Many older people who can no longer keep a pet miss one on the lap. We need a life-size robotic plush cat for them. It keeps its owner company, purrs and meows when stroked or spoken to, answers to a name that the owner gives it, and wags its tail.

It is sold online, 20,000 a year, and arrives by parcel without batteries. It must work when unpacked, with no setting up beyond batteries and a name. Its owners may be confused or clumsy: they lean on it, pull its face and grab the tail while it moves. A held tail must neither hurt the hand nor come back to us as a broken cat. Motor noise should not drown the purr.

It is used indoors and should feel padded wherever it is stroked. Changing batteries must need a tool and leave no small part loose. The cells are the type that care homes keep in stock.

| Need | Target or limit |
|---|---|
| Overall size, tail anywhere in its travel | 800 × 300 × 280 mm high at most |
| Mass with batteries | 1.5 kg at most |
| Batteries | IEC LR14, 26.2 mm across, 50 mm long; 6 V in all |
| Tail wag | tip sweeps 200 mm or more, at least once a second |
| Hand leaning on the back | 200 N |
| Push on the back of the head | 100 N |
| Ear bent back near its tip | 50 N |
| Tail pressed down or sideways, 60 mm behind its pivot | 32 N |
| Pull on an eye or the nose | 90 N |
| Parcel drop | 800 mm, still works |

The designer's answer:

**What hands do to it**

The loads come from people, not from the mechanism. A push of 100 N on the head acts about 62 mm above the neck's seat, so the neck carries 6.2 N m. The tail load is 32 N × 60 mm = 1.92 N m, in two directions. Both are far more than wagging needs, so structure and drive have to be sized separately.

**Lying down, with a skeleton**

A sitting cat with a 350 mm torso would exceed the 280 mm height limit, so this one lies with its head raised. A foam body with a loose electronics box would be softest, but a hand on the back would then press on the box, and the tail would have no firm root. I choose a hard torso in two halves and a hard skull, padded where hands stroke them most. The torso shells are ABS, 2 mm thick, about 314 mm long and 108 mm wide. Moulded polyurethane foam, about 12 mm thick over flanks and loins, lies between them and the fur. Bonded wadding covers the skull and the tail's core, and loose fibre fills the legs.

Only the tail moves. A driven head would put the face loads through a joint and flex the microphone and touch leads.

**Four cells under the board**

6 V takes four LR14 cells in series. Stacked two high, they would reach about 58 mm above the table, past the shells' seam at 48 mm and into the main board's place. Side by side they fill a bay of 109 × 60 mm and keep 268 g low. The door hooks in at one end. Its M3 screw stays captive in the door.

**One turn, one wag**

With the tail's tip 288 mm from its pivot, a 200 mm sweep needs at least 20.3° each way. A reversing servo could do that, but it needs position control and takes a grabbed tail on its gear teeth. A crank needs only a motor that runs one way. A 6 mm throw, 14 mm from the tail's pivot, in a slotted lever gives asin(6/14) = 25.4° each way and a sweep of 247 mm.

A 130-size motor drives the crank through four spur stages: 35/8 × 33/14 × 37/9 × 24/8 = 127.2. Under load, on fresh cells, the crank turns at 70 rpm, or 1.17 wags a second. The quick half of the stroke peaks near 48 rad/s². For a tail estimated at 55 g, acting 150 mm out, that is 0.055 × 0.15² × 48 = 0.06 N m at the pivot and about half of that at the crank. I rate the crank at 0.05 N m to leave room for the sleeve's drag. The motor stalls at an estimated 0.28 N m there. The pivot is vertical, so the tail's weight puts no torque on the drive.

After the brass motor pinion, acetal and nylon wheels alternate, so no moulded gear runs against its own material. The three cluster gears and the crank's shaft turn on 2 mm steel pins. The lever turns on a 4 mm steel pin, in a bronze bush below and the narrow top of its own bore above. Four rubber grommets carry the gearbox, to reduce the whine that reaches the shell.

**When someone holds the tail**

A spring presses a clutch onto four 40° ramps on the last gear, with 21 N at their crests. It should slip at about 0.15 N m when greased. In mid-wag the lever arm is at most 20 mm, so a hand at the tip feels 0.15 × 20/6 / 0.288 = 1.7 N.

At the ends of the swing the clutch is no help, because a push on the tail there has no leverage on the crank. The crank pin would take 1.92 N m / 12.6 mm = 152 N. Two stops on the gearbox lid therefore meet the lever 0.7° beyond each end and take 1.92 / 0.0157 = 122 N instead. Where a stop rises free of its web, that bends it at 122 × 8.7 / (3.1 × 7.7² / 6) = 35 MPa, against about 50 MPa at yield.

The tail core is a nylon blade, tall against downward loads, with side fins at its root. Beside its eye the 32 N load gives about 27 MPa downward and 24 MPa sideways, against a yield of about 50 MPa. Further out the fins end and the blade bends by hand. A sleeve in the back shell surrounds the lever's post with about 0.75 mm of play at its lower end. The post floats with the rubber mounts, but is caught when forced or dropped.

**Feeling a stroke through fur**

Electrodes on the hard shell would sit a foam's thickness away from the hand. Copper mesh goes on top of the padding instead, directly under the fur: crown, both cheeks and back. A foil inside the belly is the return. The microphone sits in the forehead, and the speaker fires up through 19 holes in the back shell and a port in the foam. Left open, the port would be a hole 28 mm across and about 15 mm deep under the hand, so a plug of open-celled foam fills it.

Head leads pass down the hollow neck. No wire enters the tail or legs. The five plugs have 2, 3, 4, 5 and 6 ways, so none fits the wrong socket.

**A face that stays on**

Eyes sewn or glued to fur are only as strong as the cloth. Here the eye rims and the nose have stems that pass through the fur and are cemented into sockets in the skull. An eye stem has about 34 mm of perimeter over 4.6 mm of depth, so 90 N puts 0.6 MPa on the cement. The nose's smaller stem puts about 1 MPa on it. Rims and nose also clamp the cloth. Each ear is screwed to the front of a skull lug, so that the lug backs it when it is bent rearward.

**Making 20,000**

That volume pays for injection moulds. The shells, the skull halves and the gearbox parts are laid out so that bosses, lugs and sockets draw along one direction. Screw lugs stand outside the shell seams, which leaves the inside free. Ears, nose, mouth and paw pads are PVC. Battery contacts are stamped spring steel. Fur panels are cut and machine-sewn.

**Closing it, and getting back in**

Contacts, boards and the finished tail drive go into the belly shell from above. Speaker, foam, neck and head are built onto the back shell. Its leads have a spare loop, so it can be held 80 mm up while the plugs go in. Then come the six shell screws, tail core, cells and door, wadding and electrodes. The bare cat is tested before it is dressed.

The coat is sewn aside, drawn on and closed by hand at one belly seam. Eyes, nose and mouth go in last. Owners reach the cells through a fur flap with hook and loop tape. The motor can be changed with the gearbox shut, but only after the coat is opened and peeled back, the tail core and back shell are off and the drive is lifted out.

**Check against the brief**

- Size: met. About 720 mm long with the tail straight, 270 mm wide with it swung right, 246 mm high.
- Mass: met. The budget is 900 g plus 4 × 67 g = 1,168 g. The pieces add up to an estimated 1.3 kg, because the body foam is heavy; a softer grade would save about 110 g.
- Batteries: met, four LR14 in series, 6 V.
- Wag: sweep met, 247 mm. The rate of 1.17 a second rests on the motor's loaded speed and is to be tested. It is missed once the cells sag to 1.2 V each: 85 rpm unloaded × 4.8/6 - 15 for the load = 53 rpm, or 0.88 a second. The drive needs a faster motor or a lower ratio.
- Back, 200 N: to be tested.
- Head, 100 N: to be tested. The rear neck screws see about 136 N each, or 3 MPa on their threads; the deck under them is not worked out.
- Ear, 50 N: to be tested. It pries over the lug's edge and loads its screw with about 50 × 28 / 5 = 280 N; whether the PVC tab holds under the screw's flange has still to be calculated.
- Tail, 32 N: core and stops pass by calculation; the lever's post and pivot, the sleeve and the mounts are to be tested.
- Eye and nose, 90 N: cement stress is low; to be tested.
- Parcel drop: to be tested.
- Held tail: about 1.7 N at the tip in mid-wag and 0.15 × 20/6 / 0.06 = 8 N at 60 mm from the pivot, but more near the ends of the swing, where the crank gains leverage; to be tested. If that peak can hurt, the clutch needs a softer spring.
- Purr, meow and name: electrodes, microphone and speaker are drawn, but the model holds no software; it must be written and tried. To need only cells and a name, the cat must ship switched on.
- Padding: met on crown and cheeks, with about 9 and 25 mm of wadding, on the legs, which hold only fibre, on the tail, with about 10 mm or more round its core, at the back of the head, where the coat lies 64 mm behind the neck's axis and 64 - 6 for cloth and pile - 45 for the skull leaves 13 mm of wadding, and on flanks and back except at the shells' six screw lugs and the tail's pocket; missed on the ears, which are bare PVC, and on the muzzle and round the eyes, where the fur lies on the hard skull. Before release, all these places need a soft cover or filling, and a coat cut with room for it; it must stop at the eye rims, nose and mouth, which need their hard seats, and only bridge the tail's pocket, where a filling would brake the tail. How soft they then feel has to be tested, and so has the plug in the speaker's port, for its softness and for the sound it costs. The model still lacks these covers and fillings, and the coat with room for them.
- Battery change: met; the door needs a screwdriver and keeps its screw.
- Motor noise: to be tested.

Weak spots: a clutch that runs dry may need 0.33 N m, more than the motor has. The controller therefore stops the motor after 3 s without a signal from the crank's home switch, and a resettable fuse backs that up. The cemented face also means that the coat can't come off for washing.

design.py (build123d, millimetres) builds the pieces and their assembly, and ends with product, the parts list, where each made piece names the folder of its shop programs. Its other words: bodies: what moves as one, the first standing still; joins: how the copies of a body hold; joints: a tree, each at 0 in the pose drawn; holds_by: the pair that keeps a setting, or hand, or load; lifted: off the floor for this move; stops: copies that meet at the end of a range; loops: pins that close a linkage; couples: gears, screws, belts and cables; followers: pushed along until they touch; cables: drawn only; order: each copy with the way it comes from, and how far; show: about six seconds of the product at work; along: threaded on before the wire is fixed; flexes: a piece that bends as the hinge; slings: cloth or cord fast to two bodies; yearly: how many are made in a year; spec: the ratings, loads, sizes and flows of such a product; drives: what moves each axis. Part 1 of 3:

FILE: design.py
"""Plush companion cat: a fur coat over a hard torso and skull, with a geared, crank-driven tail, touch electrodes, a microphone and a speaker."""

import math
import random
from bisect import bisect
from collections import namedtuple
from functools import cache
from itertools import accumulate

from build123d import *


# ---------------------------------------------------------------- sizes: the skin
CLOTH = 1.0  # knit backing of the fur; it follows the tips of the pile
NIP = 0.8  # the eyes and the nose squeeze it to this against the skull
LOCK_WIDTH, LOCK_LENGTH = 11, 42  # the pile falls into locks
BELLY_SEAM, CROWN_SEAM = 22, 190
HEAD_AT, HEAD_TURN = (-120, -12), -20
PIVOT_X, TAIL_TURN = 132, -20  # the tail's upright axis, and how far it stands swung to the cat's left
TAIL_SEAM = 90  # from the rump to here the sleeve is gathered
# The root is cut for the straight tail, longer than either flank needs at the ends of the swing. What is spare lies in two tucks under the pile:
# deep on the side that the tail is swung to, and nearly drawn out on the other
TUCKS, TUCK_DEPTH = (59, 77), (9, 5, 3.5, 12)  # below, above, right and left
TUCK_PROFILE = [(-6, 0), (-3.6, 0.05), (-2.1, 0.26), (-1.1, 0.84), (0, 1), (1.1, 0.84), (2.1, 0.26), (3.6, 0.05), (6, 0)]  # along the tail, and share of the depth
PAW_HALF, PAW_TOP, PAW_SOLE, PAW_LENGTH = 23, 21, -21, 59

HEAD = Location((*HEAD_AT, 0), (0, 0, HEAD_TURN))  # the face looks along its -y
TAIL = Location((PIVOT_X, 0, 0), (0, 0, TAIL_TURN))
UPRIGHT = Plane((0, 0, 0), x_dir=(0, 0, 1), z_dir=(0, -1, 0))  # rows rise along z; their top is the face


def leg_place(cuff, heading, pitch, roll):
    return Pos(cuff) * Rot(0, 0, heading) * Rot(0, -pitch, 0) * Rot(roll, 0, 0)


LEFT_FORE = leg_place((-176, -101, 28), 200, 0, 0)
RIGHT_FORE = leg_place((-241, 24, 33), 177, -8, 26)
LEFT_HIND = leg_place((247, -60, 25), -2, -1, 0)
RIGHT_HIND = leg_place((96, -97, 27), -30, 2, 0)
LEGS = [LEFT_FORE, RIGHT_FORE, LEFT_HIND, RIGHT_HIND]

# Rows: (x, y0, y1, z0, z1, fullness above and below, height of the widest line)
TORSO_ROWS = [(x, -w, w, 0, top, (2.5, 5), BELLY_SEAM) for x, w, top in [
    (-176, 58, 100), (-120, 61, 106), (-85, 64, 122), (-45, 66, 142), (0, 67, 153), (40, 67, 162), (75, 67, 168), (100, 66, 168), (174, 64, 166)]]
BUST_ROWS = [(z, -right, left, -back, front, 2.3, 0) for z, left, right, front, back in [
    (8, 30, 16, 10, 26), (20, 52, 36, 34, 46), (36, 62, 48, 46, 58), (58, 66, 54, 49, 62), (78, 63, 57, 49, 63), (92, 65, 63, 51, 64), (110, 76, 72, 51, 64), (132, 81, 78, 51, 64),
    (157, 81, 79, 51, 64), (176, 74, 74, 50, 60), (192, 67, 67, 47, 54), (204, 55, 55, 40, 45), (213, 39, 39, 30, 34), (219, 25, 25, 20, 23), (227, 20, 20, 16, 18), (246, 14, 14, 11, 12)]]
TAIL_ROWS = [(x, low, high, -w, w, 2, 0) for x, low, high, w in [
    (-14, 114, 148, 16), (8, 100, 157, 25), (48, 86, 157, 29), (88, 79, 150, 29), (126, 69, 136, 28), (164, 56, 115, 27), (199, 31, 91, 25), (232, 23, 69, 21), (256, 17, 52, 16), (274, 12, 34, 10), (288, 8, 20, 5)]]
CUFF = (0, -PAW_HALF, PAW_HALF, PAW_SOLE, PAW_TOP, (2.4, 4), 0)
PAW_ROWS = [CUFF, (20, -PAW_HALF - 1, PAW_HALF + 1, PAW_SOLE, PAW_TOP, *CUFF[5:]), (PAW_LENGTH, -PAW_HALF - 1, PAW_HALF + 1, PAW_SOLE, PAW_TOP - 2, *CUFF[5:])]


def leg_rows(*rows, full=2.3):
    return [(*r, (full, 3.2), 0) for r in rows] + [CUFF]


LEFT_FORE_ROWS = leg_rows((-142, -40, 31, -26, 46), (-80, -34, 31, -27, 40), (-45, -28, 28, -28, 32), (-11, -29, 29, -28, 30))
RIGHT_FORE_ROWS = leg_rows((-140, -16, 34, -26, 14), (-85, -28, 29, -32, 18), (-45, -28, 28, -29, 23), (-11, -28, 28, -26, 28))
LEFT_HIND_ROWS = leg_rows((-195, -18, 54, -20, 80), (-128, -21, 50, -23, 81), (-100, -25, 42, -25, 72), (-68, -27, 32, -25, 50), (-35, -26, 27, -25, 32), (-11, -25, 25, -24, 24), full=2.6)
RIGHT_HIND_ROWS = leg_rows((-95, 10, 54, -12, 12), (-55, -8, 38, -19, 16), (-28, -19, 28, -23, 19), (-11, -23, 24, -23, 21))

EYE_X, EYE_Z, NOSE_Z, MOUTH_Z = 24, 163, 143, 125
EYE_SEAT, EYE_SEAT_D = 46.6, 24  # flats of the skull that the face is glued to, ahead of the head's axis
MUZZLE_SEAT, MUZZLE_Z, MUZZLE_SIZE = 59.6, 134.5, (10.5, 18)
# Swellings of the face, mirrored: (x, z, half width, half height, rise)
FACE = [(0, 138, 23, 19, 9), (0, 158, 11, 22, 2), (14, 134, 10, 8, 5), (0, 118, 13, 8, 5), (26, 182, 17, 9, 2), (42, 136, 20, 15, 3), (0, 94, 34, 18, 6)]
# The white face: blaze, muzzle, cheeks and bib, as (x, z); its left edge runs out past the neck
BLAZE = [(5, 184), (11, 175), (15, 164), (24, 160), (36, 155), (52, 151), (61, 139), (62, 122)]
BIB_RIGHT, BIB_LEFT = [(56, 102), (46, 80), (38, 55), (34, 0)], [(-60, 106), (-64, 92), (-90, 82)]
EYE_WIDTH, EYE_HEIGHT, EYE_D = 23, 19, 16.5
NOSE_WIDTH, NOSE_HEIGHT = 13, 11
MOUTH_WIDTH, MOUTH_ARCH, MOUTH_LIP = 13, 1.5, 2.6
EAR_WINDOW = (46.8, -5.1, 22.4, 14.5)  # middle, front edge, half width and depth of an ear where it leaves the crown
NECK_WINDOW, TAIL_WINDOW = (-106, -4, 104, 90), (148, 14, 34)  # the coat's openings into the head, which pass the skull, and into the tail
BELLY_WINDOW, FLAP_WIDTH, FLAP_CORNER = (-108, 72), 88, 12  # the flap covers the battery door and leaves the switches free
FLAP_LENGTH = 158
FLAP_X = BELLY_WINDOW[1] - FLAP_LENGTH / 2


# ---------------------------------------------------------------- sizes: the inside
WALL, DRAFT, PIN_DRAFT = 2.0, 1.0, 0.6
SCREW_D, SCREW_LENGTH, PILOT, CLEAR, BOSS = 2.6, 8, 2.1, 2.9, 5.8  # tapping screws in cored bosses
LUG, LUG_WIDTH, LUG_BOSS, GUSSET = 2.8, 8, 9, 1.8  # screw lugs outside the shells' seams, and the ribs that brace them
BELLY_LUG_WIDTH = 10  # its ribs stand on each side of the screw's head

FLOOR, SEAM = 3, 48  # underside and parting of the torso shell
SHELL_ROWS = [(x, -w, w, -5, top, (2.4, 4), SEAM) for x, w, top in [(-156, 48, 84), (-100, 52, 92), (-60, 54, 119), (0, 54, 140), (60, 54, 152), (90, 54, 154), (158, 53, 151)]]
SHELL_ENDS = ((38, "dome"), (55, "dome"))
TAIL_SLOT, TAIL_SLOT_FLOOR, ABOVE = 9, 125, 160  # half width and floor of the slot that the tail swings in; a height clear of the shell
LIP, LIP_PLAY, LIP_GAPS = 1.8, 0.2, (-120, -70, -25, 25, 60, 100, 130)
FLOOR_RIBS, RIB_HEIGHT = (-116, 93), 6
COAT_TAPE = (10, 30, FLOOR - CLOTH)  # under each rib, it holds the coat's opening over the battery door
SHELL_SCREWS = [(x, way * y) for x, y in [(-90, 57.5), (0, 58.5), (85, 58.5)] for way in (1, -1)]

CELL_D, CELL_LENGTH, CELL_PITCH, CELL_Z = 26.2, 50, 27.5, 18.5  # IEC LR14 (C) cells, side by side
BAY_X, BAY_LENGTH, BAY_WIDTH, BAY_ROOF = -10, 109.2, 60, 31.8
CELLS = [BAY_X + (k - 1.5) * CELL_PITCH for k in range(4)]
STRIP, STRIP_RADIUS, LEAF_WIDTH = 0.38, 2.4, 8  # contact springs
LEAF_LEAN, LEAF_FLARE, LEAF_TIP, LEAF_FREE, LEAF_BITE, FOOT_SET_BACK, SOLDER_D = 8, 50, 5, 8, 0.2, 1.5, 1.3  # 4.5 N on each end of a cell
CONTACT_Z, CONTACT_SCREW_Y, FOOT_BACK, TERMINAL_HALF, SOLDER_X = 39.5, 19.5, 4, 7.5, 5.4
LINK = ((-CELL_PITCH / 2, CELL_PITCH / 2), (CELL_PITCH + LEAF_WIDTH) / 2)  # leaves, and half the foot's width
TERMINAL = ((0,), TERMINAL_HALF, (-SOLDER_X, SOLDER_X))  # a solder eye on each side, so that it serves both ends
LINKS = [((CELLS[k] + CELLS[k + 1]) / 2, way) for k, way in enumerate((1, -1, 1))]
TERMINALS = [(CELLS[0], -1), (CELLS[3], -1)]  # plus, minus
DOOR_X, DOOR_HALF, DOOR_SLIDE, DOOR_SCREW_X = (-77, 58), 33, 3.4, 52
DOOR_SCREW, DOOR_SCREW_SINK = (3, 10, 4, 2.2), 0.6  # captive: size, length, length of its thread, and its waist
RETAINER, INSERT = (6, 0.6), (4, 4)  # across and long; the threaded washer keeps the screw in the door
INSERT_FLANGE = (6, 0.6)  # the insert is set from inside, and the screw draws its flange onto the boss
INSERT_Z = FLOOR + DOOR_SCREW_SINK + DOOR_SCREW[1] - INSERT[1]
TAB_Y, TAB_WIDTH, TAB_REACH, TAB_ROOT, TAB_THICK, TAB_PLAY = 18, 10, 3, 4, 1.8, 0.2
DOOR_RIB_X, DOOR_RIB_Y, DOOR_RIB_HEIGHT = (-62, 40), (26.2, 27.8), 6  # they stiffen the door, and stop the cells endwise
SCOOP = (10, 18, 27)  # reach, width and roof of the room for a finger beside the first cell
TAPE_SIZE, TAPE_Y = (134, 10, 1.2), 38.6  # the hooks sink into the loops
LABEL_SIZE = (40, 25, 0.2)

BOARD = 1.6
MAIN_AT, MAIN_SIZE = (BAY_X, 0, 45.5), (78, 48)
MAIN_SCREWS, MAIN_RESTS = [(-CELL_PITCH, -20), (CELL_PITCH, -20), (0, 20)], [(-29.5, 11), (29.5, 11)]
# Sockets of 2 mm pitch on the main board: middle, turn, ways. No two have the same number of ways, so each plug has one place
SOCKETS = {"speaker": ((-20, 19), 0, 2), "battery": ((-17, -19), 0, 3), "drive": ((34, -3), 90, 4), "panel": ((-34, -9), 90, 5), "sensor": ((-34, 7), 90, 6)}
SOCKET_PITCH, SOCKET_SIDES, SOCKET_HEIGHT, PLUG_HEIGHT = 2, (-2.8, 1.7), 6, 8  # JST PH
WIRE_D, POWER_WIRE_D, WIRE_BEND = 1.0, 1.2, 4.5
LOOP_X = 0  # the back shell's leads double back here, so that it lifts 80 to reach their plugs
FACE_PILE, LEG_PILE, PILE, RUFF_PILE = 1.5, 4, 5, 8  # depth of the pile over the filling: of the face, the legs, head and tail, and the ruff
FIBRE, WADDING = 0.04, 0.035  # g/cm3 of the legs' stuffing, and of the bonded wadding round skull and tail core
FOAM_FOOT, FOAM_DRAFT, FOAM_CORNER, FOAM_PLAY = 24, 1.5, 3, 0.5  # the moulded foam between shell and coat; its skirt hangs past the shells' seam
SOUND_PORT_D, LEAD_PORT_D = 28, 5  # through the foam
TAIL_POCKET, TAIL_ROLL = (10, 17, 120), ((80, 50), (157, 26))  # reach, half width and floor of the tail's room in the foam; heights and radii at which its wadding begins
PANEL_X, PANEL_SIZE, PANEL_Z, PANEL_SCREW_Y, BUTTON_Y = -96, (24, 58), 13, 24.5, 14  # switch board
PANEL_PADS = [(-8, 4.2 * k) for k in range(-2, 3)]
SPEAKER_X, SPEAKER_D, SPEAKER_Z, SPEAKER_DEPTH, MAGNET_D, CLAMP_Y = -52, 36, 106, 6, 17, 26
CUSHION_D, CUSHION, CUSHION_GAP = 16, 2, 1.4  # foam behind the speaker's magnet, squeezed 30%
FOIL, GROUND_FOIL = 0.1, (120, 17, 42)  # length, lower and upper edge of the touch circuit's return, inside the belly's left flank
MESH, BACK_LEAD_X = 0.2, -5  # the touch electrodes are copper mesh between the padding and the fur

DECK_Z, NECK_D, NECK_FLANGE, NECK_FLOOR, NECK_SLOT = 95, 28, 35, 2.8, (5.6, 15)  # the slot passes the sensors' plug
NECK_PIN_X, NECK_PIN_D = 8, 2.4  # it clocks the neck on the deck
NECK_SCREWS = [(x, y) for x in (6.5, -6.5) for y in (6.2, -6.2)]
COLLAR_Z, COLLAR_D, COLLAR_CONE, NECK_LIP, KEY = (106, 116), 36, 8, 2.4, 3
SKULL_Z, SKULL_R, SKULL_WALL, SKULL_BACKSET = 157, 48, 2.4, 3
SKULL = HEAD * Location(Plane((0, 0, SKULL_Z), x_dir=(1, 0, 0), z_dir=(0, -1, 0)))  # z looks out of the face, y up
SKULL_LIP_END = -36  # the lip that centres the halves ends above the collar
RIM_FLOOR, RIM_HEIGHT, EYE_RISE, NOSE_RISE, MOUTH_RISE = 1.2, 2.7, 4, 4.6, 1.8
# Stems that pass the cloth into sockets of the skull: width, height, corner radius and depth in the socket
EYE_STEM, NOSE_STEM, NOSE_STEM_Y, STEM_PLAY, STEM_TAPER, SOCKET_WALL = (12, 8.6, 4, 4.6), (5, 3.4, 1.4, 6), 0.8, 0.05, 0.1, 1.6
EYE_GATE_Y = EYE_D / 2 - 0.4  # a flat under the brow leaves the gate's vestige room in the rim
EYE_BOSS = EYE_STEM[3] + NIP  # the eye's screw boss reaches this far back, to the floor of the rim's stem
PEG_D, MOUTH_PEGS = 1.6, [(-4, -0.55), (4, -0.55)]
EAR_RADIUS, EAR_ANGLE, EAR_LEAN, EAR_TAB, EAR_SPIGOT = 54.5, 40, 22, 2, (7.5, 4.8)
EAR_ROWS = [(x, -w, w, -deep, deep, 2.2, 0) for x, w, deep in [(5.8, 22, 12), (16, 21.3, 12.5), (22, 18.5, 11.5), (37.5, 15, 9.5)]]
EAR_ENDS, EAR_WALL, EAR_CHEEK = ((7, "dome"), (10.5, "point")), 2.2, 8.5
JAW_RADIUS, JAW_ANGLE = 52.5, -32
MIC_Y, MIC_D, MIC_HEIGHT, MIC_SEAT, BOOT_D, BOOT_LIP, BOOT_GRIP = 24, 6, 2.7, 32, 8.4, 1, 0.3
LEAD_HOLES = {"crown": (0, 34), "left cheek": (34, -12), "right cheek": (-34, -12)}  # the electrodes' leads leave the skull here
WHISKER_D, WHISKER_LENGTH, WHISKER_ROOT, KNOT_D = 0.3, 66, (16, 133.5), 4
WHISKER_RISE, WHISKER_FAN, WHISKER_DROOP = 38, 12, 9
PAD_X, PAD_SIZE, PAD_SKIN, PAD_RISE = 25, (28, 26), 1.2, 1.4

THROW, CRANK_OFFSET = 6, 14  # the crank swings the tail 25 degrees each way
GEARBOX_Z = 54
GEARBOX = Location((PIVOT_X - CRANK_OFFSET, 0, GEARBOX_Z))  # on the crank's axis, level with the floor of the case
# Spur stages from the motor on, 127.2 to 1: module, teeth of pinion and wheel, profile shift, the wheel's lower and upper face
STAGES = [(0.5, 8, 35, 0.4, 3.5, 6), (0.5, 14, 33, 0.25, 7, 10), (0.5, 9, 37, 0.4, 11, 14.5), (0.8, 8, 24, 0.4, 15.5, 21)]
BACKLASH, GEAR_WEB = 0.14, 1.5
AXES = [-sum(m * (a + b) / 2 for m, a, b, *_ in STAGES[k:]) for k in range(5)]  # motor, three gear pins, crank
PIN_D, PIN_LENGTH, PIN_FEET, PIVOT_D, PIVOT_LENGTH = 2, 20, (-1, 1, 5, 7), 4, 40  # a knurl stands 0.2 proud on the pins' held ends; they are drawn plain
RUN, SNUG, PRESS, END_PLAY = 0.2, 0.15, 0.03, 0.2
MOTOR_D, MOTOR_FLATS, MOTOR_LENGTH, MOTOR_NOSE, MOTOR_CAP, MOTOR_TAG_Y = 20, 15, 25, 6, 10, 7.5  # 130-size can
CUP_Z, CUP_PLAY, CUP_SCREW_X = -8, 0.3, 15.2  # the cup that holds the motor under the case
CUP_FLOOR = -WALL - MOTOR_LENGTH - CUP_PLAY
CUP_SCREWS = [(AXES[0] + way * CUP_SCREW_X, 0) for way in (-1, 1)]
CASE_X, CASE_HALF, CASE_HEIGHT, CASE_CORNER = (-57.5, 17.5), 12, 23, 7
COLUMN_MIDDLE = (CUP_Z + CASE_HEIGHT) / 2
CASE_SCREWS = [CUP_SCREWS[0], (-18, 16.6), (-18, -16.6)]
MOUNTS = [(x, y) for x in (-45, -5) for y in (22, -22)]
GROMMET_D, GROMMET_WAIST, GROMMET_BORE, GROMMET_FLANGE, GROMMET_SQUEEZE = 10.5, 7.6, 5.4, 2, 0.5
MOUNT_HALF, MOUNT_RIB, MOUNT_TOP = 7.5, (1.6, 4), GROMMET_FLANGE - GROMMET_SQUEEZE
TURRET_X, TURRET_HALF, DECK = (-20, 19), 10, 38
SHAFT_D, SHAFT_FLATS, SHAFT_FLANGE, SHAFT_FOOT, SHAFT_BORE_TOP, WEB_Z = 7, 5.4, 11, 17, 27.3, 18.5
CLUTCH_D, CLUTCH_HEIGHT, DOGS, DOG_HEIGHT, DOG_FLANK = 13, 3.5, 4, 1.2, 40  # under the spring's 21 N it slips at 0.15 N m greased and 0.33 dry
SPRING_D, SPRING_WIRE, SPRING_FREE, SPRING_COILS = 9.6, 0.9, 16.5, 4
HUB_D, HUB_Z, CAM_Z, CAM_R, CAM_LIFT, CRANK_PIN_D = 10.6, 34, (38.5, 41.5), 8.5, 1.4, 4.5
CRANK_SEAT = CAM_Z[1] - 0.5  # the crank's screw is sunk, and engages two diameters
ARM_Z, POST_D, POST_FLATS, POST_TOP, POST_KEY = (44.4, 48), 10, 7, 84, 10.5
ARM_HALF, STOP_R, STOP_SIZE, STOP_PLAY = 8, 15.7, (3.4, 8), 0.7  # the arm meets a stop 0.7 degrees past each end of the swing, before the crank's 1.4 of play is taken up
SLEEVE_D, SLEEVE_GAP = 11.5, 0.8  # the post floats in the back shell's sleeve with the gearbox's rubber mounts
WASHER, PIVOT_FOOT = 0.8, 25
BUSH_D, BUSH_LENGTH, BUSH_PLAY, BUSH_GRIP = 6, 4, 0.04, 0.08
PIVOT_TOP = PIVOT_FOOT + PIVOT_LENGTH
SWITCH_X, SWITCH_SIZE, PLUNGER_D, PLUNGER_TRAVEL = -11, (6.5, 12.8, 5.8), 2.4, 2.1  # home switch; it closes after 0.7
SWITCH_HOLES = [(1.5 - SWITCH_SIZE[0], way * 3.25) for way in (1, -1)]
CORE_EYE_D = 14.4
# The blade: x, z, half height, and half width of the fin that braces its root to the side
CORE_ROWS = [(3.5, 134, 5.8, 6.2), (20, 131.5, 7, 6.6), (48, 125, 7, 4.8), (88, 114, 5.8, 3), (126, 102, 4.6, 1.4),
             (164, 85, 3.8, 0), (199, 62, 3.1, 0), (232, 46, 2, 0), (242, 41, 3.2, 0), (247, 38.5, 1.6, 0)]
CORE_HALF, FIN_HALF = 1.9, 2.3
SWING = math.degrees(math.asin(THROW / CRANK_OFFSET))
CRANK_TURN = 180 + TAIL_TURN + math.degrees(math.asin(CRANK_OFFSET / THROW * math.sin(math.radians(TAIL_TURN))))


# ---------------------------------------------------------------- lofts
def rounded(s, depth, how, tip):
    """Rows that close the end s over depth, as a "dome" or a "point", down to the share tip of its size."""
    x, y0, y1, z0, z1, n, mid = s
    y = (y0 + y1) / 2
    return [(x + depth * (1 - math.sqrt(1 - f * f) if how == "dome" else f * f), y + (y0 - y) * f, y + (y1 - y) * f, mid + (z0 - mid) * f, mid + (z1 - mid) * f, n, mid)
            for f in (0.003, 0.12, 0.2, 0.3, 0.4, 0.5, 0.6, 0.7, 0.8, 0.87, 0.93, 0.97, 0.99, 1)[:None if how == "dome" else -3] if f >= tip]


def laid(rows, start, end, step, wall=0.0, tip=0.0):
    """Rows at even steps on smooth curves through the given ones, a wall further in; start and end, (depth, how), close the ends."""
    if wall:
        def slope(k, i):
            a, b = rows[max(k - 1, 0)], rows[min(k + 1, len(rows) - 1)]
            return (b[i] - a[i]) / (b[0] - a[0])
        rows = [(r[0], *(r[i] + wall * math.hypot(1, slope(k, i)) * (1 if i % 2 else -1) for i in range(1, 5)), *r[5:]) for k, r in enumerate(rows)]
    if start:
        rows = rounded((rows[0][0] + wall, *rows[0][1:]), start[0] - wall, start[1], tip) + rows[1:]
    if end:
        rows = rows[:-1] + rounded((rows[-1][0] - wall, *rows[-1][1:]), wall - end[0], end[1], tip)[::-1]
    flat = [(*r[:5], *(r[5] if isinstance(r[5], tuple) else (r[5], r[5])), r[6]) for r in rows]
    steps = [math.hypot(b[0] - a[0], max(abs(v - u) for u, v in zip(a[1:5], b[1:5]))) for a, b in zip(flat, flat[1:])]
    rates = [[(v - u) / h for u, v in zip(a, b)] for a, b, h in zip(flat, flat[1:], steps)]
    slopes = [rates[0], *([2 * p * q / (p + q) if p * q > 0 else 0 for p, q in zip(a, b)] for a, b in zip(rates, rates[1:])), rates[-1]]
    out, count = [], round(sum(steps) / step)
    for i in range(count + 1):
        s, k = i * sum(steps) / count, 0
        while k < len(steps) - 1 and s > steps[k]:
            s, k = s - steps[k], k + 1
        t, h = s / steps[k], steps[k]
        out.append([(1 + 2 * t) * (1 - t) ** 2 * a + t * (1 - t) ** 2 * h * p + t * t * (3 - 2 * t) * b + t * t * (t - 1) * h * q
                    for a, b, p, q in zip(flat[k], flat[k + 1], slopes[k], slopes[k + 1])])
    return out


def fade(value, none, full):
    t = min(max((value - none) / (full - none), 0), 1)
    return t * t * (3 - 2 * t)


@cache
def scatter(*cell):
    dice = random.Random(str(cell))
    return [dice.uniform(-1, 1) for _ in range(4)]


def locks(along, across):
    """Height of the pile, 0 to 1: staggered locks that rise slowly and narrow to their tips."""
    total = 0
    for column in range(round(across / LOCK_WIDTH) - 1, round(across / LOCK_WIDTH) + 2):
        run = along / LOCK_LENGTH + scatter(column)[0] / 4 + column / 2
        for row in range(round(run) - 1, round(run) + 2):
            shift, lean, height, lag = scatter(column, row)
            u = run - row + lag / 8
            v = (across / LOCK_WIDTH - column + shift / 6 + lean * u / 2) / (0.72 - 0.2 * u)
            if abs(v) < 1:
                total += (0.8 + 0.2 * height) * fade(u, -0.75, 0.25) * fade(u, 0.62, 0.25) * (1 - v * v) ** 2
    return total


class Skin:
    """A lofted body under fur. A place on it is s, counted in rows, and an angle round it; pile gives the fur's rise there."""

    def __init__(self, rows, start, end, pile, place=Location(), plane=Plane.XY, inset=0.0):
        self.given, self.rows, self.pile = (rows, start, end), laid(rows, start, end, 1, inset), pile
        self.plane, self.place, self.frame = plane, place, Plane(place * plane.location)
        self.last = len(self.rows) - 1

    def point(self, s, angle):
        k = min(max(int(s), 0), self.last - 1)
        x, y0, y1, z0, z1, above, below, mid = (a + (b - a) * (s - k) for a, b in zip(self.rows[k], self.rows[k + 1]))
        c, d = math.cos(angle), math.sin(angle)
        n, high = (above, z1 - mid) if d >= 0 else (below, mid - z0)
        full = (abs(c) ** n + abs(d) ** n) ** (-1 / n)
        y, z = (y1 - y0) / 2 * c * full, high * d * full
        grow = 1 + self.pile(x, (y0 + y1) / 2 + y, mid + z, s, angle) / math.hypot(y, z)
        return Vector(x, (y0 + y1) / 2 + y * grow, mid + z * grow)

    def station(self, x):
        k = min(max(bisect(self.rows, x, key=lambda r: r[0]) - 1, 0), self.last - 1)
        return k + (x - self.rows[k][0]) / (self.rows[k + 1][0] - self.rows[k][0])

    def holds(self, spot):
        """Whether a spot of the product lies under this fur."""
        p = self.frame.to_local_coords(spot)
        if not self.rows[0][0] < p.X < self.rows[-1][0]:
            return False
        s = self.station(p.X)
        _, y0, y1, z0, z1, _, _, mid = self.rows[round(s)]
        middle = Vector(p.X, (y0 + y1) / 2, mid)
        angle = math.atan2((p.Z - mid) / (z1 - mid if p.Z > mid else mid - z0), (p.Y - middle.Y) / (y1 - middle.Y))
        return (p - middle).length < (self.point(s, angle) - middle).length

    def inner(self, s, angle, ends=(), rim=False):
        """The back of the cloth; at the seam's rim and at the rows in ends it stays in the plane of the cut."""
        for tip, way, closed in ((0, 1, self.given[1]), (self.last, -1, self.given[2])):
            if closed and s == tip:
                return self.point(s, angle) + Vector(way * CLOTH, 0, 0)
        along = self.point(min(s + 0.5, self.last), angle) - self.point(max(s - 0.5, 0), angle)
        normal = (self.point(s, angle + 0.01) - self.point(s, angle - 0.01)).cross(along).normalized()
        way = Vector(normal.X * math.prod(fade(abs(s - end), 0, 8 + 2 * CLOTH) for end in ends), normal.Y, normal.Z * (not rim))
        return self.point(s, angle) - way * (CLOTH / way.dot(normal))

    def grid(self, side, counts, first, last):
        """Points of the cloth's face and of its back, for the panel above (1) or below (-1) the seam, or all round (0)."""
        cuts = [s for s, closed in ((first, self.given[1] and not first), (last, self.given[2] and last == self.last)) if not closed]
        steps = [0, 0.2, 0.5, *range(1, counts[0]), counts[0] - 0.5, counts[0] - 0.2]
        stations = [first + (last - first) * i / counts[0] for i in steps] + [last]
        angles = [(side or 2) * math.pi * j / counts[1] for j in range(counts[1] + bool(side))]
        rims = (angles[0], angles[-1]) if side else ()
        return [[self.point(s, a) for a in angles] for s in stations], [[self.inner(s, a, cuts, a in rims) for a in angles] for s in stations]

    def panel(self, side, counts, first, last):
        """The cloth, lofted through its sections."""
        sections = [[Wire([Edge.make_spline(row, periodic=not side, parameters=list(range(counts[1] + 1)))]) for row in rows] for rows in self.grid(side, counts, first, last)]
        lofts = [Shell.make_loft(wires).face() for wires in sections]
        if not side:
            return Solid(Shell([*lofts, Face(sections[0][0], [sections[1][0]]), Face(sections[0][-1]), Face(sections[1][-1])]))
        ends = [Face.make_surface_from_curves(sections[0][i].edge(), sections[1][i].edge()) for i in (0, -1)]
        rims = []
        for tip in (0, 1):
            corners = [[wires[i].edge() @ tip for i in (0, -1)] for wires in sections]
            sides = [min(loft.edges(), key=lambda e: sum(min((Vector(v) - c).length for v in e.vertices()) for c in pair)) for loft, pair in zip(lofts, corners)]
            rims.append(Face(Wire([sides[0], Edge.make_line(corners[0][1], corners[1][1]), sides[1], Edge.make_line(corners[1][0], corners[0][0])])))
        return Solid(Shell([*lofts, *ends, *rims]))

    def solid(self, counts):
        """All that lies under it, in the product's frame; a closed end stops just short of its tip."""
        first, last = 6 * bool(self.given[1]), self.last - 6 * bool(self.given[2])
        rings = [[self.point(first + (last - first) * i / counts[0], 2 * math.pi * j / counts[1]) for j in range(counts[1])] for i in range(counts[0] + 1)]
        return self.frame.location * Solid.make_loft([Wire([Edge.make_spline(ring, periodic=True, parameters=list(range(counts[1] + 1)))]) for ring in rings])

    def seam(self, side, hosts, last=None, count=48):
        """The pattern of a panel that is sewn onto other bodies: cut, seen along z, where it meets their fur."""
        def under(p):
            return any(host(self.frame.from_local_coords(p)) for host in hosts)

        def meets(face, angle):
            s, step = last or self.last, 2
            while s > step and not under(face(s - step, angle)):
                s -= step
            for _ in range(6):
                step /= 2
                s -= step * (s > step and not under(face(s - step, angle)))
            return face(s, angle)

        points = []
        for j in range(count + 1):
            angle = side * math.pi * (0.08 + 0.84 * j / count)
            p = meets(self.inner, angle)
            p = meets(self.point, angle) if under(p + Vector(0, 0, 2 * side)) else p
            if not points or math.dist(points[-1], (p.X, p.Y)) > 3:
                points.append((p.X, p.Y))
        a, b, far = points[0], points[-1], 400
        return Face(Wire([Edge.make_spline(points), *Wire.make_polygon([b, (b[0], -far), (far, -far), (far, far), (a[0], far), a], close=False).edges()]))


def torso_pile(x, y, z, s, angle):
    down = 110 * abs(angle - math.pi / 2)
    return 3 * locks(down, s - 0.3 * down + 0.001 * down * down) * fade(z, BELLY_SEAM, BELLY_SEAM + 14) * fade(x, 168, 135) * fade(x, -120, -70)


def eye_socket(z, y):
    return fade(math.hypot(abs(y) - EYE_X, z - EYE_Z), EYE_X, EYE_SEAT_D / 2 + 0.5)


def features(z, y, forward):
    """The swellings of the face; it lies flat on the skull's seats for the eyes and on the muzzle."""
    face = sum(rise * math.exp(-((way * y - fx) / w) ** 2 - ((z - fz) / h) ** 2) for fx, fz, w, h, rise in FACE for way in ((1, -1) if fx else (1,)))
    on_muzzle = fade(math.hypot(y / MUZZLE_SIZE[0], (z - MUZZLE_Z) / MUZZLE_SIZE[1]), 1.6, 0.9)
    for seat, share in ((EYE_SEAT, eye_socket(z, y)), (MUZZLE_SEAT, on_muzzle)):
        face += share * ((seat + (NIP + CLOTH) / 2 - forward) * math.hypot(y, forward) / max(forward, 1) - face)
    return face * fade(forward, 0, 25)


def bust_pile(z, y, forward, s, angle):
    x, out = abs(y), math.hypot(y, z - NOSE_Z)
    ruff = locks(0.8 * out + 0.4 * (50 - forward), 80 * math.atan2(x, NOSE_Z - z)) * fade(out, 28, 72) * fade(z, 222, 180) * fade(forward, -20, -2) * (1 - eye_socket(z, y))
    nape = locks(-z, 70 * angle) * fade(forward, -2, -20) * fade(z, 222, 180)
    tuft = locks(1.5 * s, 19 * math.asin(math.sin(angle)) + 9 * math.cos(angle)) * fade(z, 210, 222) * fade(z, 246, 236)
    return features(z, y, forward) + (4 * ruff + 3 * nape) * fade(z, 20, 70) + 3.5 * tuft


def head_padding(z, y, forward, s, angle):
    """The wadding follows the face's swellings close under its short pile, and lies deeper under the ruff."""
    face = fade(math.hypot(y, z - NOSE_Z), 60, 35) * fade(forward, 0, 25)
    out = 1 + (CLOTH + PILE) / math.hypot(y, forward)
    return features(z, y * out, forward * out) + (PILE - FACE_PILE) * face - (RUFF_PILE - PILE) * fade(z, 124, 104) * (1 - face)


def leg_pile(x, y, z, s, angle, girth=34):
    return 3 * locks(x + 8 * math.sin(angle), girth * angle) * fade(x, 0, -10) * fade(z, -20, 0) * fade(s, 15, 45)


def tail_pile(x, y, z, s, angle):
    return 3 * locks(1.1 * x, 28 * abs(angle)) * fade(x, 284, 240) * fade(x, 10, 50)


def tucked(rows):
    """The tail's rows, with the tucks that lie between the third and the fourth."""
    a, b = rows[2:4]
    folds = [(at + step, *(a[i] + (b[i] - a[i]) * (at + step - a[0]) / (b[0] - a[0]) + (-1) ** (i + 1) * share * depth for i, depth in enumerate(TUCK_DEPTH, 1)), *a[5:])
             for at in TUCKS for step, share in TUCK_PROFILE]
    return rows[:3] + folds + rows[3:]


TORSO = Skin(TORSO_ROWS, (45, "dome"), (68, "dome"), torso_pile)
BUST = Skin(BUST_ROWS, None, (12, "point"), bust_pile, HEAD, UPRIGHT)
BODY_WRAP = Skin(*TORSO.given, lambda *place: 0, inset=CLOTH + MESH)
HEAD_WRAP = Skin(*BUST.given, head_padding, HEAD, UPRIGHT, CLOTH + PILE)
BRUSH = Skin(tucked(TAIL_ROWS), None, (5, "point"), tail_pile, TAIL, Plane.XZ)
PAW = Skin(PAW_ROWS, None, (20, "dome"), lambda *place: 0)
LEFT_FORELEG = Skin(LEFT_FORE_ROWS, (48, "dome"), None, leg_pile, LEFT_FORE)
RIGHT_FORELEG = Skin(RIGHT_FORE_ROWS, (25, "dome"), None, leg_pile, RIGHT_FORE)
LEFT_HINDLEG = Skin(LEFT_HIND_ROWS, (55, "dome"), None, lambda *place: leg_pile(*place, girth=52), LEFT_HIND)
RIGHT_HINDLEG = Skin(RIGHT_HIND_ROWS, (20, "dome"), None, leg_pile, RIGHT_HIND)


# ---------------------------------------------------------------- moulded features
CUT = Mode.SUBTRACT
ON_BASE = (Align.CENTER, Align.CENTER, Align.MIN)


def tan(degrees):
    return math.tan(math.radians(degrees))


def polar(radius, degrees):
    return radius * math.cos(math.radians(degrees)), radius * math.sin(math.radians(degrees))


def peg(d, root, tip, draft=DRAFT, mode=Mode.ADD):
    """A round boss or cored hole from height root to tip, d across at its tip."""
    radii = (d / 2 + abs(tip - root) * tan(draft), d / 2)[::1 if tip > root else -1]
    with Locations((0, 0, min(root, tip))):
        if draft:
            Cone(*radii, abs(tip - root), align=ON_BASE, mode=mode)
        else:
            Cylinder(d / 2, abs(tip - root), align=ON_BASE, mode=mode)


def bore(d, z0, z1, mode=CUT):
    peg(d, z0, z1, 0, mode)


def pilot(mouth, floor, mode=CUT):
    """A cored hole for a tapping screw."""
    peg(PILOT - 2 * abs(floor - mouth) * tan(PIN_DRAFT), mouth, floor, PIN_DRAFT, mode)


def lead_in(d, mouth, way, size=0.4):
    """A chamfer at the mouth of a hole that runs up (1) or down (-1) from there."""
    peg(d - 0.2, mouth, mouth + way * (size + 0.1), 45, CUT)


def drafted(sketch, root, tip, draft=DRAFT, mode=Mode.ADD):
    """The sketch, extruded from height root to tip; it narrows by the draft."""
    for face in sketch.faces():
        face = face if face.normal_at().Z > 0 else -face
        solid = Solid.extrude_taper(face, (0, 0, abs(tip - root)), draft) if draft else Solid.extrude(face, (0, 0, abs(tip - root)))
        add(Pos(0, 0, root) * (solid if tip > root else solid.mirror(Plane.XY)), mode=mode)


def oblong(x0, x1, y0, y1, radius=0.0):
    face = Face.make_rect(x1 - x0, y1 - y0).translate(((x0 + x1) / 2, (y0 + y1) / 2))
    return face.fillet_2d(radius, face.vertices()) if radius else face


def gussets(width, *outline):
    """A rib along each edge of a lug that points to +x; the outline gives heights, and how far out the ribs reach at each."""
    def level(way, z, reach):
        lean = abs(z) * tan(PIN_DRAFT)
        return oblong(outline[-1][1] - 1, reach, *sorted((way * (width / 2 - 0.2 - lean), way * (width / 2 - 0.2 - GUSSET + lean)))).outer_wire().translate((0, 0, z))

    add([Solid.make_loft([level(way, *step) for step in outline], ruled=True) for way in (1, -1)])


def flatted(d, flats):
    """A round with two flats, which lie along x."""
    return Face(Wire.make_circle(d / 2)).rotate(Axis.Z, 90) & oblong(-d, d, -flats / 2, flats / 2)


def section(x, y0, y1, z0, z1, above, below, mid, slope, side):
    """A shell's outline across x; both halves lean in from mid by slope, the draft."""
    y, half, edges = (y0 + y1) / 2, (y1 - y0) / 2, []
    for high, power in ((z1 - mid, above), (z0 - mid, below)):
        lean = min(slope * abs(high), 0.6 * half)
        turns = [k * math.pi / 400 for k in range(401)]
        rise = [abs(math.sin(t)) ** (2 / power) if 0 < k < 400 else 0 for k, t in enumerate(turns)]
        fine = [Vector(x, y + (half - lean * r) * math.copysign(abs(math.cos(t)) ** (2 / power), math.cos(t)), mid + high * r) for t, r in zip(turns, rise)]
        run = [0, *accumulate((b - a).length for a, b in zip(fine, fine[1:]))]
        spots = [(bisect(run, s := run[-1] * k / 12) - 1, s) for k in range(1, 12)]
        points = [fine[0], *(fine[i] + (fine[i + 1] - fine[i]) * ((s - run[i]) / (run[i + 1] - run[i])) for i, s in spots), fine[-1]]
        ways = [Vector(0, -lean, way * high).normalized() * (run[-1] / 12) for way in (1, -1)]
        edges.append(Edge.make_spline(points, ways, parameters=list(range(13)), scale=False))
    return Wire([edges[side < 0], Edge.make_line((x, y0, mid), (x, y1, mid))] if side else edges)


def body(rows, start, end, step, wall=0.0, side=0, past=0.0, draft=1.5):
    """A smooth solid through rows. With wall, the room inside it; side keeps what lies above (1) or below (-1) the widest line, and runs past it by past."""
    rows = [(*r[:7], r[7] - side * past) for r in laid(rows, start, end, step, wall, 0.12)]
    near = [(rows[max(k - 1, 0)], rows[min(k + 1, len(rows) - 1)]) for k in range(len(rows))]
    steep = [min(math.hypot(1, max(abs(b[1] - a[1]), abs(b[2] - a[2])) / (b[0] - a[0])), 4) for a, b in near]
    return Solid.make_loft([section(*r, tan(draft) * s, side) for r, s in zip(rows, steep)])


# ---------------------------------------------------------------- the fur
def eye_outline(grow=0.0):
    with BuildSketch() as almond:
        with BuildLine():
            w, h = EYE_WIDTH / 2 + grow, EYE_HEIGHT / 2 + grow
            Spline((w, 0), (0.62 * w, 0.72 * h), (0, h), (-0.62 * w, 0.72 * h), (-w, 0), (-0.62 * w, -0.72 * h), (0, -h), (0.62 * w, -0.72 * h), periodic=True)
        make_face()
    return almond.sketch


def nose_outline(grow=0.0):
    with BuildSketch() as shield:
        with BuildLine():
            w, h = NOSE_WIDTH / 2 + grow, NOSE_HEIGHT / 2 + grow
            Spline((0, -h - 1), (0.55 * w, -0.4 * h), (w, 0.45 * h), (0, h - 1), (-w, 0.45 * h), (-0.55 * w, -0.4 * h), periodic=True)
        make_face()
    return shield.sketch


def stem_outline(stem, grow=0.0):
    width, height, radius, _ = stem
    return oblong(-width / 2 - grow, width / 2 + grow, -height / 2 - grow, height / 2 + grow, radius + grow)


def mouth_outline(grow=0.0):
    with BuildSketch() as lip:
        SlotArc(Edge.make_three_point_arc((-MOUTH_WIDTH / 2, -MOUTH_ARCH), (0, 0), (MOUTH_WIDTH / 2, -MOUTH_ARCH)), MOUTH_LIP + 2 * grow)
    return lip.sketch


def white_outline():
    """Seen from the front; the head's rows run along x."""
    line = [(x, z) for x, z in [*BIB_LEFT[::-1], *[(-x, z) for x, z in BLAZE[::-1]], *BLAZE, *BIB_RIGHT]]
    with BuildSketch() as white:
        with BuildLine():
            Spline([(z, -x) for x, z in line])
            Polyline((line[-1][1], -line[-1][0]), (line[-1][1], -line[0][0]), (line[0][1], -line[0][0]))
        make_face()
    return white.sketch


@cache
def head_front():
    with BuildSketch() as pattern:
        add(BUST.seam(1, [TORSO.holds], last=CROWN))
        with Locations(Location((EYE_Z, EYE_X), 90), Location((EYE_Z, -EYE_X), 90)):
            add(stem_outline(EYE_STEM, 0.4), mode=Mode.SUBTRACT)
    return pattern.sketch


def face_pattern():
    with BuildSketch() as pattern:
        add(head_front())
        add(white_outline(), mode=Mode.INTERSECT)
        add(Location((NOSE_Z + NOSE_STEM_Y, 0), -90) * stem_outline(NOSE_STEM, 0.4), mode=Mode.SUBTRACT)
        add(Location((MOUTH_Z, 0), -90) * mouth_outline(0.1), mode=Mode.SUBTRACT)
    return pattern.sketch


def brow_pattern():
    with BuildSketch() as pattern:
        add(head_front())
        add(white_outline(), mode=Mode.SUBTRACT)
    return pattern.sketch.faces().sort_by(SortBy.AREA)[-1]


def crown_pattern():
    """Seen from above, on the head's y-z plane."""
    middle, front, half, depth = EAR_WINDOW
    with BuildSketch(Plane.YZ) as pattern:
        Rectangle(200, 200)
        for way in (1, -1):
            with BuildLine(Plane.XY):
                arc = EllipticalCenterArc((way * middle, -front), half, depth, start_angle=180, arc_size=180)
                Line(arc @ 0, arc @ 1)
            make_face(mode=Mode.SUBTRACT)
    return pattern.sketch


def back_pattern():
    with BuildSketch() as pattern:
        Rectangle(400, 200)
        with Locations(NECK_WINDOW[:2]):
            Ellipse(NECK_WINDOW[2] / 2, NECK_WINDOW[3] / 2, mode=Mode.SUBTRACT)
        with Locations((TAIL_WINDOW[0], 0)):
            RectangleRounded(*TAIL_WINDOW[1:], 6, mode=Mode.SUBTRACT)
    return pattern.sketch


def belly_pattern():
    with BuildSketch() as pattern:
        Rectangle(400, 200)
        add(oblong(*BELLY_WINDOW, -FLAP_WIDTH / 2, FLAP_WIDTH / 2, FLAP_CORNER), mode=CUT)
    return pattern.sketch


def sewn(skin, side, counts, *hosts):
    return Panel(skin, side, counts, 0, skin.last, lambda: skin.seam(side, [host.holds for host in hosts]))


# A panel of fur: its body, the side of the seam, the loft's sections and points, its first and last row, and the pattern that it is cut to
Panel = namedtuple("Panel", "skin side counts first last pattern")
CROWN, ROOT = BUST.station(CROWN_SEAM), BRUSH.station(TAIL_SEAM)
PANELS = {
    "back_fur": Panel(TORSO, 1, (132, 48), 0, TORSO.last, back_pattern),
    "belly_fur": Panel(TORSO, -1, (72, 24), 0, TORSO.last, belly_pattern),
    "face_fur": Panel(BUST, 1, (66, 72), 0, CROWN, face_pattern),
    "brow_fur": Panel(BUST, 1, (66, 72), 0, CROWN, brow_pattern),
    "nape_fur": Panel(BUST, -1, (48, 56), 0, CROWN, lambda: BUST.seam(-1, [TORSO.holds], last=CROWN)),
    "crown_fur": Panel(BUST, 0, (42, 80), CROWN, BUST.last, crown_pattern),
    "left_foreleg_top": sewn(LEFT_FORELEG, 1, (54, 32), TORSO, BUST),
    "left_foreleg_underside": sewn(LEFT_FORELEG, -1, (54, 24), TORSO, BUST),
    "right_foreleg_top": sewn(RIGHT_FORELEG, 1, (48, 32), TORSO, BUST),
    "right_foreleg_underside": sewn(RIGHT_FORELEG, -1, (48, 24), TORSO, BUST),
    "left_hind_leg_top": sewn(LEFT_HINDLEG, 1, (66, 48), TORSO),
    "left_hind_leg_underside": sewn(LEFT_HINDLEG, -1, (60, 28), TORSO),
    "right_hind_leg_top": sewn(RIGHT_HINDLEG, 1, (42, 30), TORSO, LEFT_HINDLEG),
    "right_hind_leg_underside": sewn(RIGHT_HINDLEG, -1, (42, 24), TORSO, LEFT_HINDLEG),
    "tail_root_left": Panel(BRUSH, 1, (120, 26), 0, ROOT, lambda: BRUSH.seam(1, [TORSO.holds], last=ROOT)),
    "tail_root_right": Panel(BRUSH, -1, (120, 26), 0, ROOT, lambda: BRUSH.seam(-1, [TORSO.holds], last=ROOT)),
    "tail_fur_left": Panel(BRUSH, 1, (54, 26), ROOT, BRUSH.last, None),
    "tail_fur_right": Panel(BRUSH, -1, (54, 26), ROOT, BRUSH.last, None),
    "paw": Panel(PAW, 0, (42, 24), 0, PAW.last, None),
}


def fur(name):
    skin, side, counts, first, last, pattern = PANELS[name]
    with BuildPart() as panel:
        add(skin.panel(side, counts, first, last))
        if pattern:
            extrude(pattern(), 300, both=True, mode=Mode.INTERSECT, clean=False)
    return panel.part


def make_back_fur():
    return fur("back_fur")


def make_belly_fur():
    return fur("belly_fur")


def make_face_fur():
    return fur("face_fur")


def make_brow_fur():
    return fur("brow_fur")


def make_nape_fur():
    return fur("nape_fur")


def make_crown_fur():
    return fur("crown_fur")


def make_left_foreleg_top():
    return fur("left_foreleg_top")


def make_left_foreleg_underside():
    return fur("left_foreleg_underside")


def make_right_foreleg_top():
    return fur("right_foreleg_top")


def make_right_foreleg_underside():
    return fur("right_foreleg_underside")


def make_left_hind_leg_top():
    return fur("left_hind_leg_top")


def make_left_hind_leg_underside():
    return fur("left_hind_leg_underside")


def make_right_hind_leg_top():
    return fur("right_hind_leg_top")


def make_right_hind_leg_underside():
    return fur("right_hind_leg_underside")


def make_tail_root_left():
    return fur("tail_root_left")


def make_tail_root_right():
    return fur("tail_root_right")


def make_tail_fur_left():
    return fur("tail_fur_left")


def make_tail_fur_right():
    return fur("tail_fur_right")


def make_paw():
    return fur("paw")


# ---------------------------------------------------------------- the torso
@cache
def shell_body(wall=0.0, side=0, past=0.0):
    return body(SHELL_ROWS, *SHELL_ENDS, 10, wall, side, past)


def shell_rim(inset):
    rows = laid(SHELL_ROWS, *SHELL_ENDS, 10, inset, 0.12)
    sides = [[(r[0], r[k]) for r in rows] for k in (1, 2)]
    return Face(Wire([Edge.make_spline(sides[0]), Edge.make_line(sides[0][-1], sides[1][-1]), Edge.make_spline(sides[1]), Edge.make_line(sides[1][0], sides[0][0])]))


def seam_lugs(way, width):
    with Locations([Location((x, y, SEAM), math.copysign(90, y)) for x, y in SHELL_SCREWS]):
        drafted(oblong(-12, LUG_WIDTH / 2, -width / 2, width / 2, 3), 0, way * LUG, 2)
        gussets(width, (way, 0.8), (way * (LUG + 2), 0.6), (way * (LUG_BOSS + 3), -8))


def mount_posts(mode):
    """Hollow posts that carry the gearbox's grommets."""
    shoulder = GEARBOX_Z - WALL - GROMMET_FLANGE
    with Locations([(GEARBOX.position.X + x, y) for x, y in MOUNTS]):
        peg(9.2, FLOOR + 1, shoulder, mode=mode)
        peg(GROMMET_BORE - 0.2, shoulder, GEARBOX_Z + MOUNT_TOP, mode=mode)


def scoop(wall):
    end = BAY_X - BAY_LENGTH / 2
    drafted(oblong(end - SCOOP[0] - wall, end + 5, -SCOOP[1] / 2 - wall, SCOOP[1] / 2 + wall, 3 + wall), FLOOR + wall / 2, SCOOP[2] + wall, mode=CUT)


@cache
def belly_shell_form():
    """The belly shell as a solid, with all that is sunk into it from outside."""
    door_top = FLOOR + WALL
    with BuildPart() as form:
        add(shell_body(side=-1))
        split(bisect_by=Plane.XY.offset(FLOOR))
        drafted(shell_rim(WALL / 2 + LIP_PLAY / 2), SEAM - 1, SEAM + LIP, 0)
        with Locations([(x, 0, SEAM) for x in LIP_GAPS]):
            Box(LUG_WIDTH / 2, 200, 2 * LIP, align=ON_BASE, mode=CUT)
        seam_lugs(-1, BELLY_LUG_WIDTH)
        with Locations(SHELL_SCREWS):
            bore(CLEAR, SEAM - LUG - 1, SEAM + 1)
        mount_posts(Mode.ADD)
        with Locations([(GEARBOX.position.X + x, y) for x, y in MOUNTS]):
            peg(5.6, FLOOR - 1, SEAM, mode=CUT)
            pilot(GEARBOX_Z + MOUNT_TOP + 0.1, SEAM - 0.5)
        # battery bay, with ribs between the cells and a window for each contact leaf
        grow = (BAY_ROOF - FLOOR) * tan(DRAFT)
        drafted(oblong(BAY_X - BAY_LENGTH / 2 - grow, BAY_X + BAY_LENGTH / 2 + grow, -BAY_WIDTH / 2 - grow, BAY_WIDTH / 2 + grow, 2), FLOOR, BAY_ROOF, mode=CUT)
        scoop(0)
        for x, _ in LINKS:
            drafted(oblong(x - 0.65, x + 0.65, -20, 20), BAY_ROOF + 0.5, CELL_Z - 2, 0.6)
        with Locations([(x, way * 27, BAY_ROOF + 1) for x in CELLS for way in (1, -1)]):
            Box(LEAF_WIDTH + 1, 5.4, 2 * WALL, mode=CUT)
        # the door lies flush; its screw runs in a brass insert, above a room that its thread drops into
        drafted(oblong(DOOR_X[0] - 0.3, DOOR_X[1] + DOOR_SLIDE + 0.3, -DOOR_HALF - 0.3, DOOR_HALF + 0.3, 4), FLOOR - 0.5, door_top, 2, CUT)
        with Locations((DOOR_SCREW_X, 0)):
            peg(INSERT[0] + 0.2, FLOOR, INSERT_Z, mode=CUT)
            bore(INSERT[0], FLOOR, INSERT_Z + INSERT[1] + 1)
        # finger holes for the power switch and the two setting buttons
        drafted(oblong(PANEL_X - 4.5, PANEL_X + 4.5, -7.5, 7.5, 3), FLOOR - 0.5, door_top + 0.5, 2, CUT)
        with Locations([(PANEL_X, way * BUTTON_Y) for way in (1, -1)]):
            peg(8.5, FLOOR - 0.5, door_top + 0.5, 2, CUT)
    return form.part

@cache
def belly_shell_room():
    """The room in the belly shell, less all that stands in it."""
    floor, roof = FLOOR + WALL, BAY_ROOF + WALL
    with BuildPart() as room:
        add(shell_body(WALL, -1, LIP + 0.7))
        split(bisect_by=Plane.XY.offset(floor))
        for x in FLOOR_RIBS:
            drafted(oblong(x - 0.75, x + 0.75, -60, 60), floor - 1, floor + RIB_HEIGHT, mode=CUT)
        grow = WALL + (BAY_ROOF - FLOOR) * tan(DRAFT)
        drafted(oblong(BAY_X - BAY_LENGTH / 2 - grow, BAY_X + BAY_LENGTH / 2 + grow, -BAY_WIDTH / 2 - grow, BAY_WIDTH / 2 + grow, 4), FLOOR + 1, roof, mode=CUT)
        scoop(WALL - 0.2)
        drafted(oblong(DOOR_X[0] - WALL, DOOR_X[1] + DOOR_SLIDE + WALL, -DOOR_HALF - WALL, DOOR_HALF + WALL, 5), FLOOR + 1, floor + WALL, 2, CUT)
        with Locations([(DOOR_X[0] + (TAB_ROOT + DOOR_SLIDE - TAB_REACH) / 2, way * TAB_Y, floor) for way in (1, -1)]):
            Box(TAB_REACH + TAB_ROOT + DOOR_SLIDE + 1, TAB_WIDTH + 0.8, 2 * WALL, align=ON_BASE)
        with Locations((DOOR_SCREW_X, 0)):
            peg(7.6, floor, INSERT_Z + INSERT[1], mode=CUT)
        mount_posts(CUT)
        for places, root, top in (([(x, way * CONTACT_SCREW_Y) for x, way in LINKS + TERMINALS], roof, CONTACT_Z),
                                  ([(BAY_X + x, y) for x, y in MAIN_SCREWS], roof, MAIN_AT[2]),
                                  ([(PANEL_X, way * PANEL_SCREW_Y) for way in (1, -1)], floor, PANEL_Z)):
            with Locations(places):
                peg(BOSS, root - 1, top, mode=CUT)
                pilot(top + 0.1, root - 0.6, Mode.ADD)
        with Locations([(BAY_X + x, y) for x, y in MAIN_RESTS]):
            peg(2.6, roof - 1, MAIN_AT[2], mode=CUT)
        for x, way in LINKS:
            for side in (1, -1):
                drafted(oblong(*sorted((x + side * 2, x + side * 17)), way * CONTACT_SCREW_Y - 0.75, way * CONTACT_SCREW_Y + 0.75), roof - 1, CONTACT_Z, mode=CUT)
    return room.part


def make_belly_shell():
    with BuildPart() as shell:
        add(belly_shell_form())
        add(belly_shell_room(), mode=CUT)
    return shell.part


def neck_screws():
    return [(HEAD * Pos(x, y)).position for x, y in NECK_SCREWS]


def tail_slot(wall):
    half = TAIL_SLOT + wall + (ABOVE - TAIL_SLOT_FLOOR) * tan(DRAFT)
    drafted(oblong(PIVOT_X - half, PIVOT_X + 40, -half, half, half - 2), ABOVE, TAIL_SLOT_FLOOR - wall, mode=CUT)


@cache
def back_shell_form():
    with BuildPart() as form:
        add(shell_body(side=1))
        seam_lugs(1, LUG_WIDTH)
        with Locations(SHELL_SCREWS):
            peg(BOSS, SEAM + 1, SEAM + LUG_BOSS)
            pilot(SEAM - 0.1, SEAM + LUG_BOSS - 1.5)
        # deck for the neck, with a rim that centres it, a pin that clocks it and a slot for the head's leads
        with Locations(HEAD):
            peg(NECK_D + 5, 68, DECK_Z + 1.5, 3)
            peg(NECK_D - 0.3, DECK_Z + 2, DECK_Z, 5, CUT)
            with Locations((NECK_PIN_X, 0)):
                peg(NECK_PIN_D - 0.3, DECK_Z, DECK_Z + NECK_FLOOR - 0.3, 3.5)
            drafted(oblong(-NECK_SLOT[0] / 2, NECK_SLOT[0] / 2, -NECK_SLOT[1] / 2, NECK_SLOT[1] / 2, 1.5), DECK_Z + 1, DECK_Z - NECK_FLOOR - 0.5, 2, CUT)
        with Locations(neck_screws()):
            pilot(DECK_Z + 0.1, DECK_Z - 8.5)
        with Locations((SPEAKER_X, 0)):
            with Locations((0, 0), *(polar(r, 60 * k + turn) for r, turn in ((6, 0), (12, 0), (10.4, 30)) for k in range(6))):
                bore(2.5, SPEAKER_Z + 1, ABOVE)
        with Locations((BACK_LEAD_X, 0)):
            bore(3, SPEAKER_Z, ABOVE)
        tail_slot(0)
        with Locations((PIVOT_X, 0)):
            peg(SLEEVE_D, TAIL_SLOT_FLOOR + 1, GEARBOX_Z + ARM_Z[1], PIN_DRAFT, CUT)
    return form.part


@cache
def back_shell_room():
    clamp_z = SPEAKER_Z - SPEAKER_DEPTH - CUSHION_GAP
    with BuildPart() as room:
        add(shell_body(WALL, 1, 1))
        split(bisect_by=Plane((SHELL_ROWS[-1][0] - WALL - 0.6, 0, SEAM), z_dir=(1, 0, tan(DRAFT))), keep=Keep.BOTTOM)
        drafted(shell_rim(WALL / 2 - LIP_PLAY / 2), SEAM - 0.5, SEAM + LIP + 0.2, 0)
        with Locations(HEAD):
            peg(NECK_D + 5 - 2 * WALL, 66, DECK_Z - NECK_FLOOR, 3)
        with Locations(neck_screws()):
            peg(BOSS, DECK_Z, DECK_Z - 8, mode=CUT)
        with Locations((SPEAKER_X, 0)):
            peg(SPEAKER_D + 3.4, ABOVE, SPEAKER_Z - 2.5, mode=CUT)
        tail_slot(WALL)
    with BuildPart() as well:  # the air in front of the speaker, and its seat
        with Locations((SPEAKER_X, 0)):
            peg(SPEAKER_D - 2.5, SPEAKER_Z - 1, ABOVE)
            peg(SPEAKER_D + 0.3, SPEAKER_Z - 3, SPEAKER_Z)
        add(shell_body(WALL, 1, 1), mode=Mode.INTERSECT)
    with BuildPart() as room_done:
        add([room.part, well.part])
        with Locations([(SPEAKER_X, way * CLAMP_Y) for way in (1, -1)]):
            peg(BOSS, ABOVE, clamp_z, mode=CUT)
            pilot(clamp_z - 0.1, clamp_z + 13.5, Mode.ADD)
        with Locations((PIVOT_X, 0)):  # a sleeve that stops the tail's post when it is forced, and keeps the lever down
            peg(SLEEVE_D + 3.4, TAIL_SLOT_FLOOR, GEARBOX_Z + ARM_Z[1] + SLEEVE_GAP, mode=CUT)
    return room_done.part


def make_back_shell():
    with BuildPart() as shell:
        add(back_shell_form())
        add(back_shell_room(), mode=CUT)
    return shell.part


def make_battery_door():
    """Its inner face is at z = 0; it slides toward its tabs, and one captive screw holds it."""
    with BuildPart() as door:
        drafted(oblong(*DOOR_X, -DOOR_HALF, DOOR_HALF, 4), 0, -WALL, 2)
        for way in (1, -1):
            drafted(oblong(DOOR_X[0] - TAB_REACH, DOOR_X[0] + TAB_ROOT, way * TAB_Y - TAB_WIDTH / 2, way * TAB_Y + TAB_WIDTH / 2), 0, TAB_THICK, 2)
            drafted(oblong(*DOOR_RIB_X, *sorted(way * y for y in DOOR_RIB_Y)), 0, DOOR_RIB_HEIGHT)
        with BuildSketch(Plane.XZ):  # play and a lead-in under the tabs
            tip = DOOR_X[0] - TAB_REACH
            Polygon((DOOR_X[0], 0), (DOOR_X[0], TAB_PLAY), (tip + 1, TAB_PLAY), (tip - 1, TAB_PLAY + 1), (tip - 1, 0), align=None)
        extrude(amount=DOOR_HALF, both=True, mode=CUT)
        with Locations((DOOR_SCREW_X, 0)):
            bore(3.4, -WALL, 0)
            bore(6.4, -WALL, DOOR_SCREW_SINK - WALL)
            bore(RETAINER[0] - 2 * PRESS, -RETAINER[1], 0)
        with Locations([(DOOR_X[1] - 16 - 3 * k, 0, -WALL) for k in range(4)]):  # thumb grip
            Box(1.2, 22, 0.4, align=ON_BASE, mode=CUT)
    return door.part


def leaf_legs():
    """The contact's foot (from the screw) and leaf, as flat lengths between the bends, so that its crest meets the cell's end on the axis."""
    lean, outer = math.radians(LEAF_LEAN), STRIP_RADIUS + STRIP
    # centres of the two bends: the foot turns down round the first, the tip flares out round the second
    crest = (CELL_LENGTH / 2 - LEAF_BITE + outer, CELL_Z)
    leaf = (CONTACT_Z - STRIP_RADIUS - CELL_Z - (outer + STRIP_RADIUS) * math.sin(lean)) / math.cos(lean)
    knee = crest[0] - (outer + STRIP_RADIUS) * math.cos(lean) + leaf * math.sin(lean)
    return knee - CONTACT_SCREW_Y, leaf
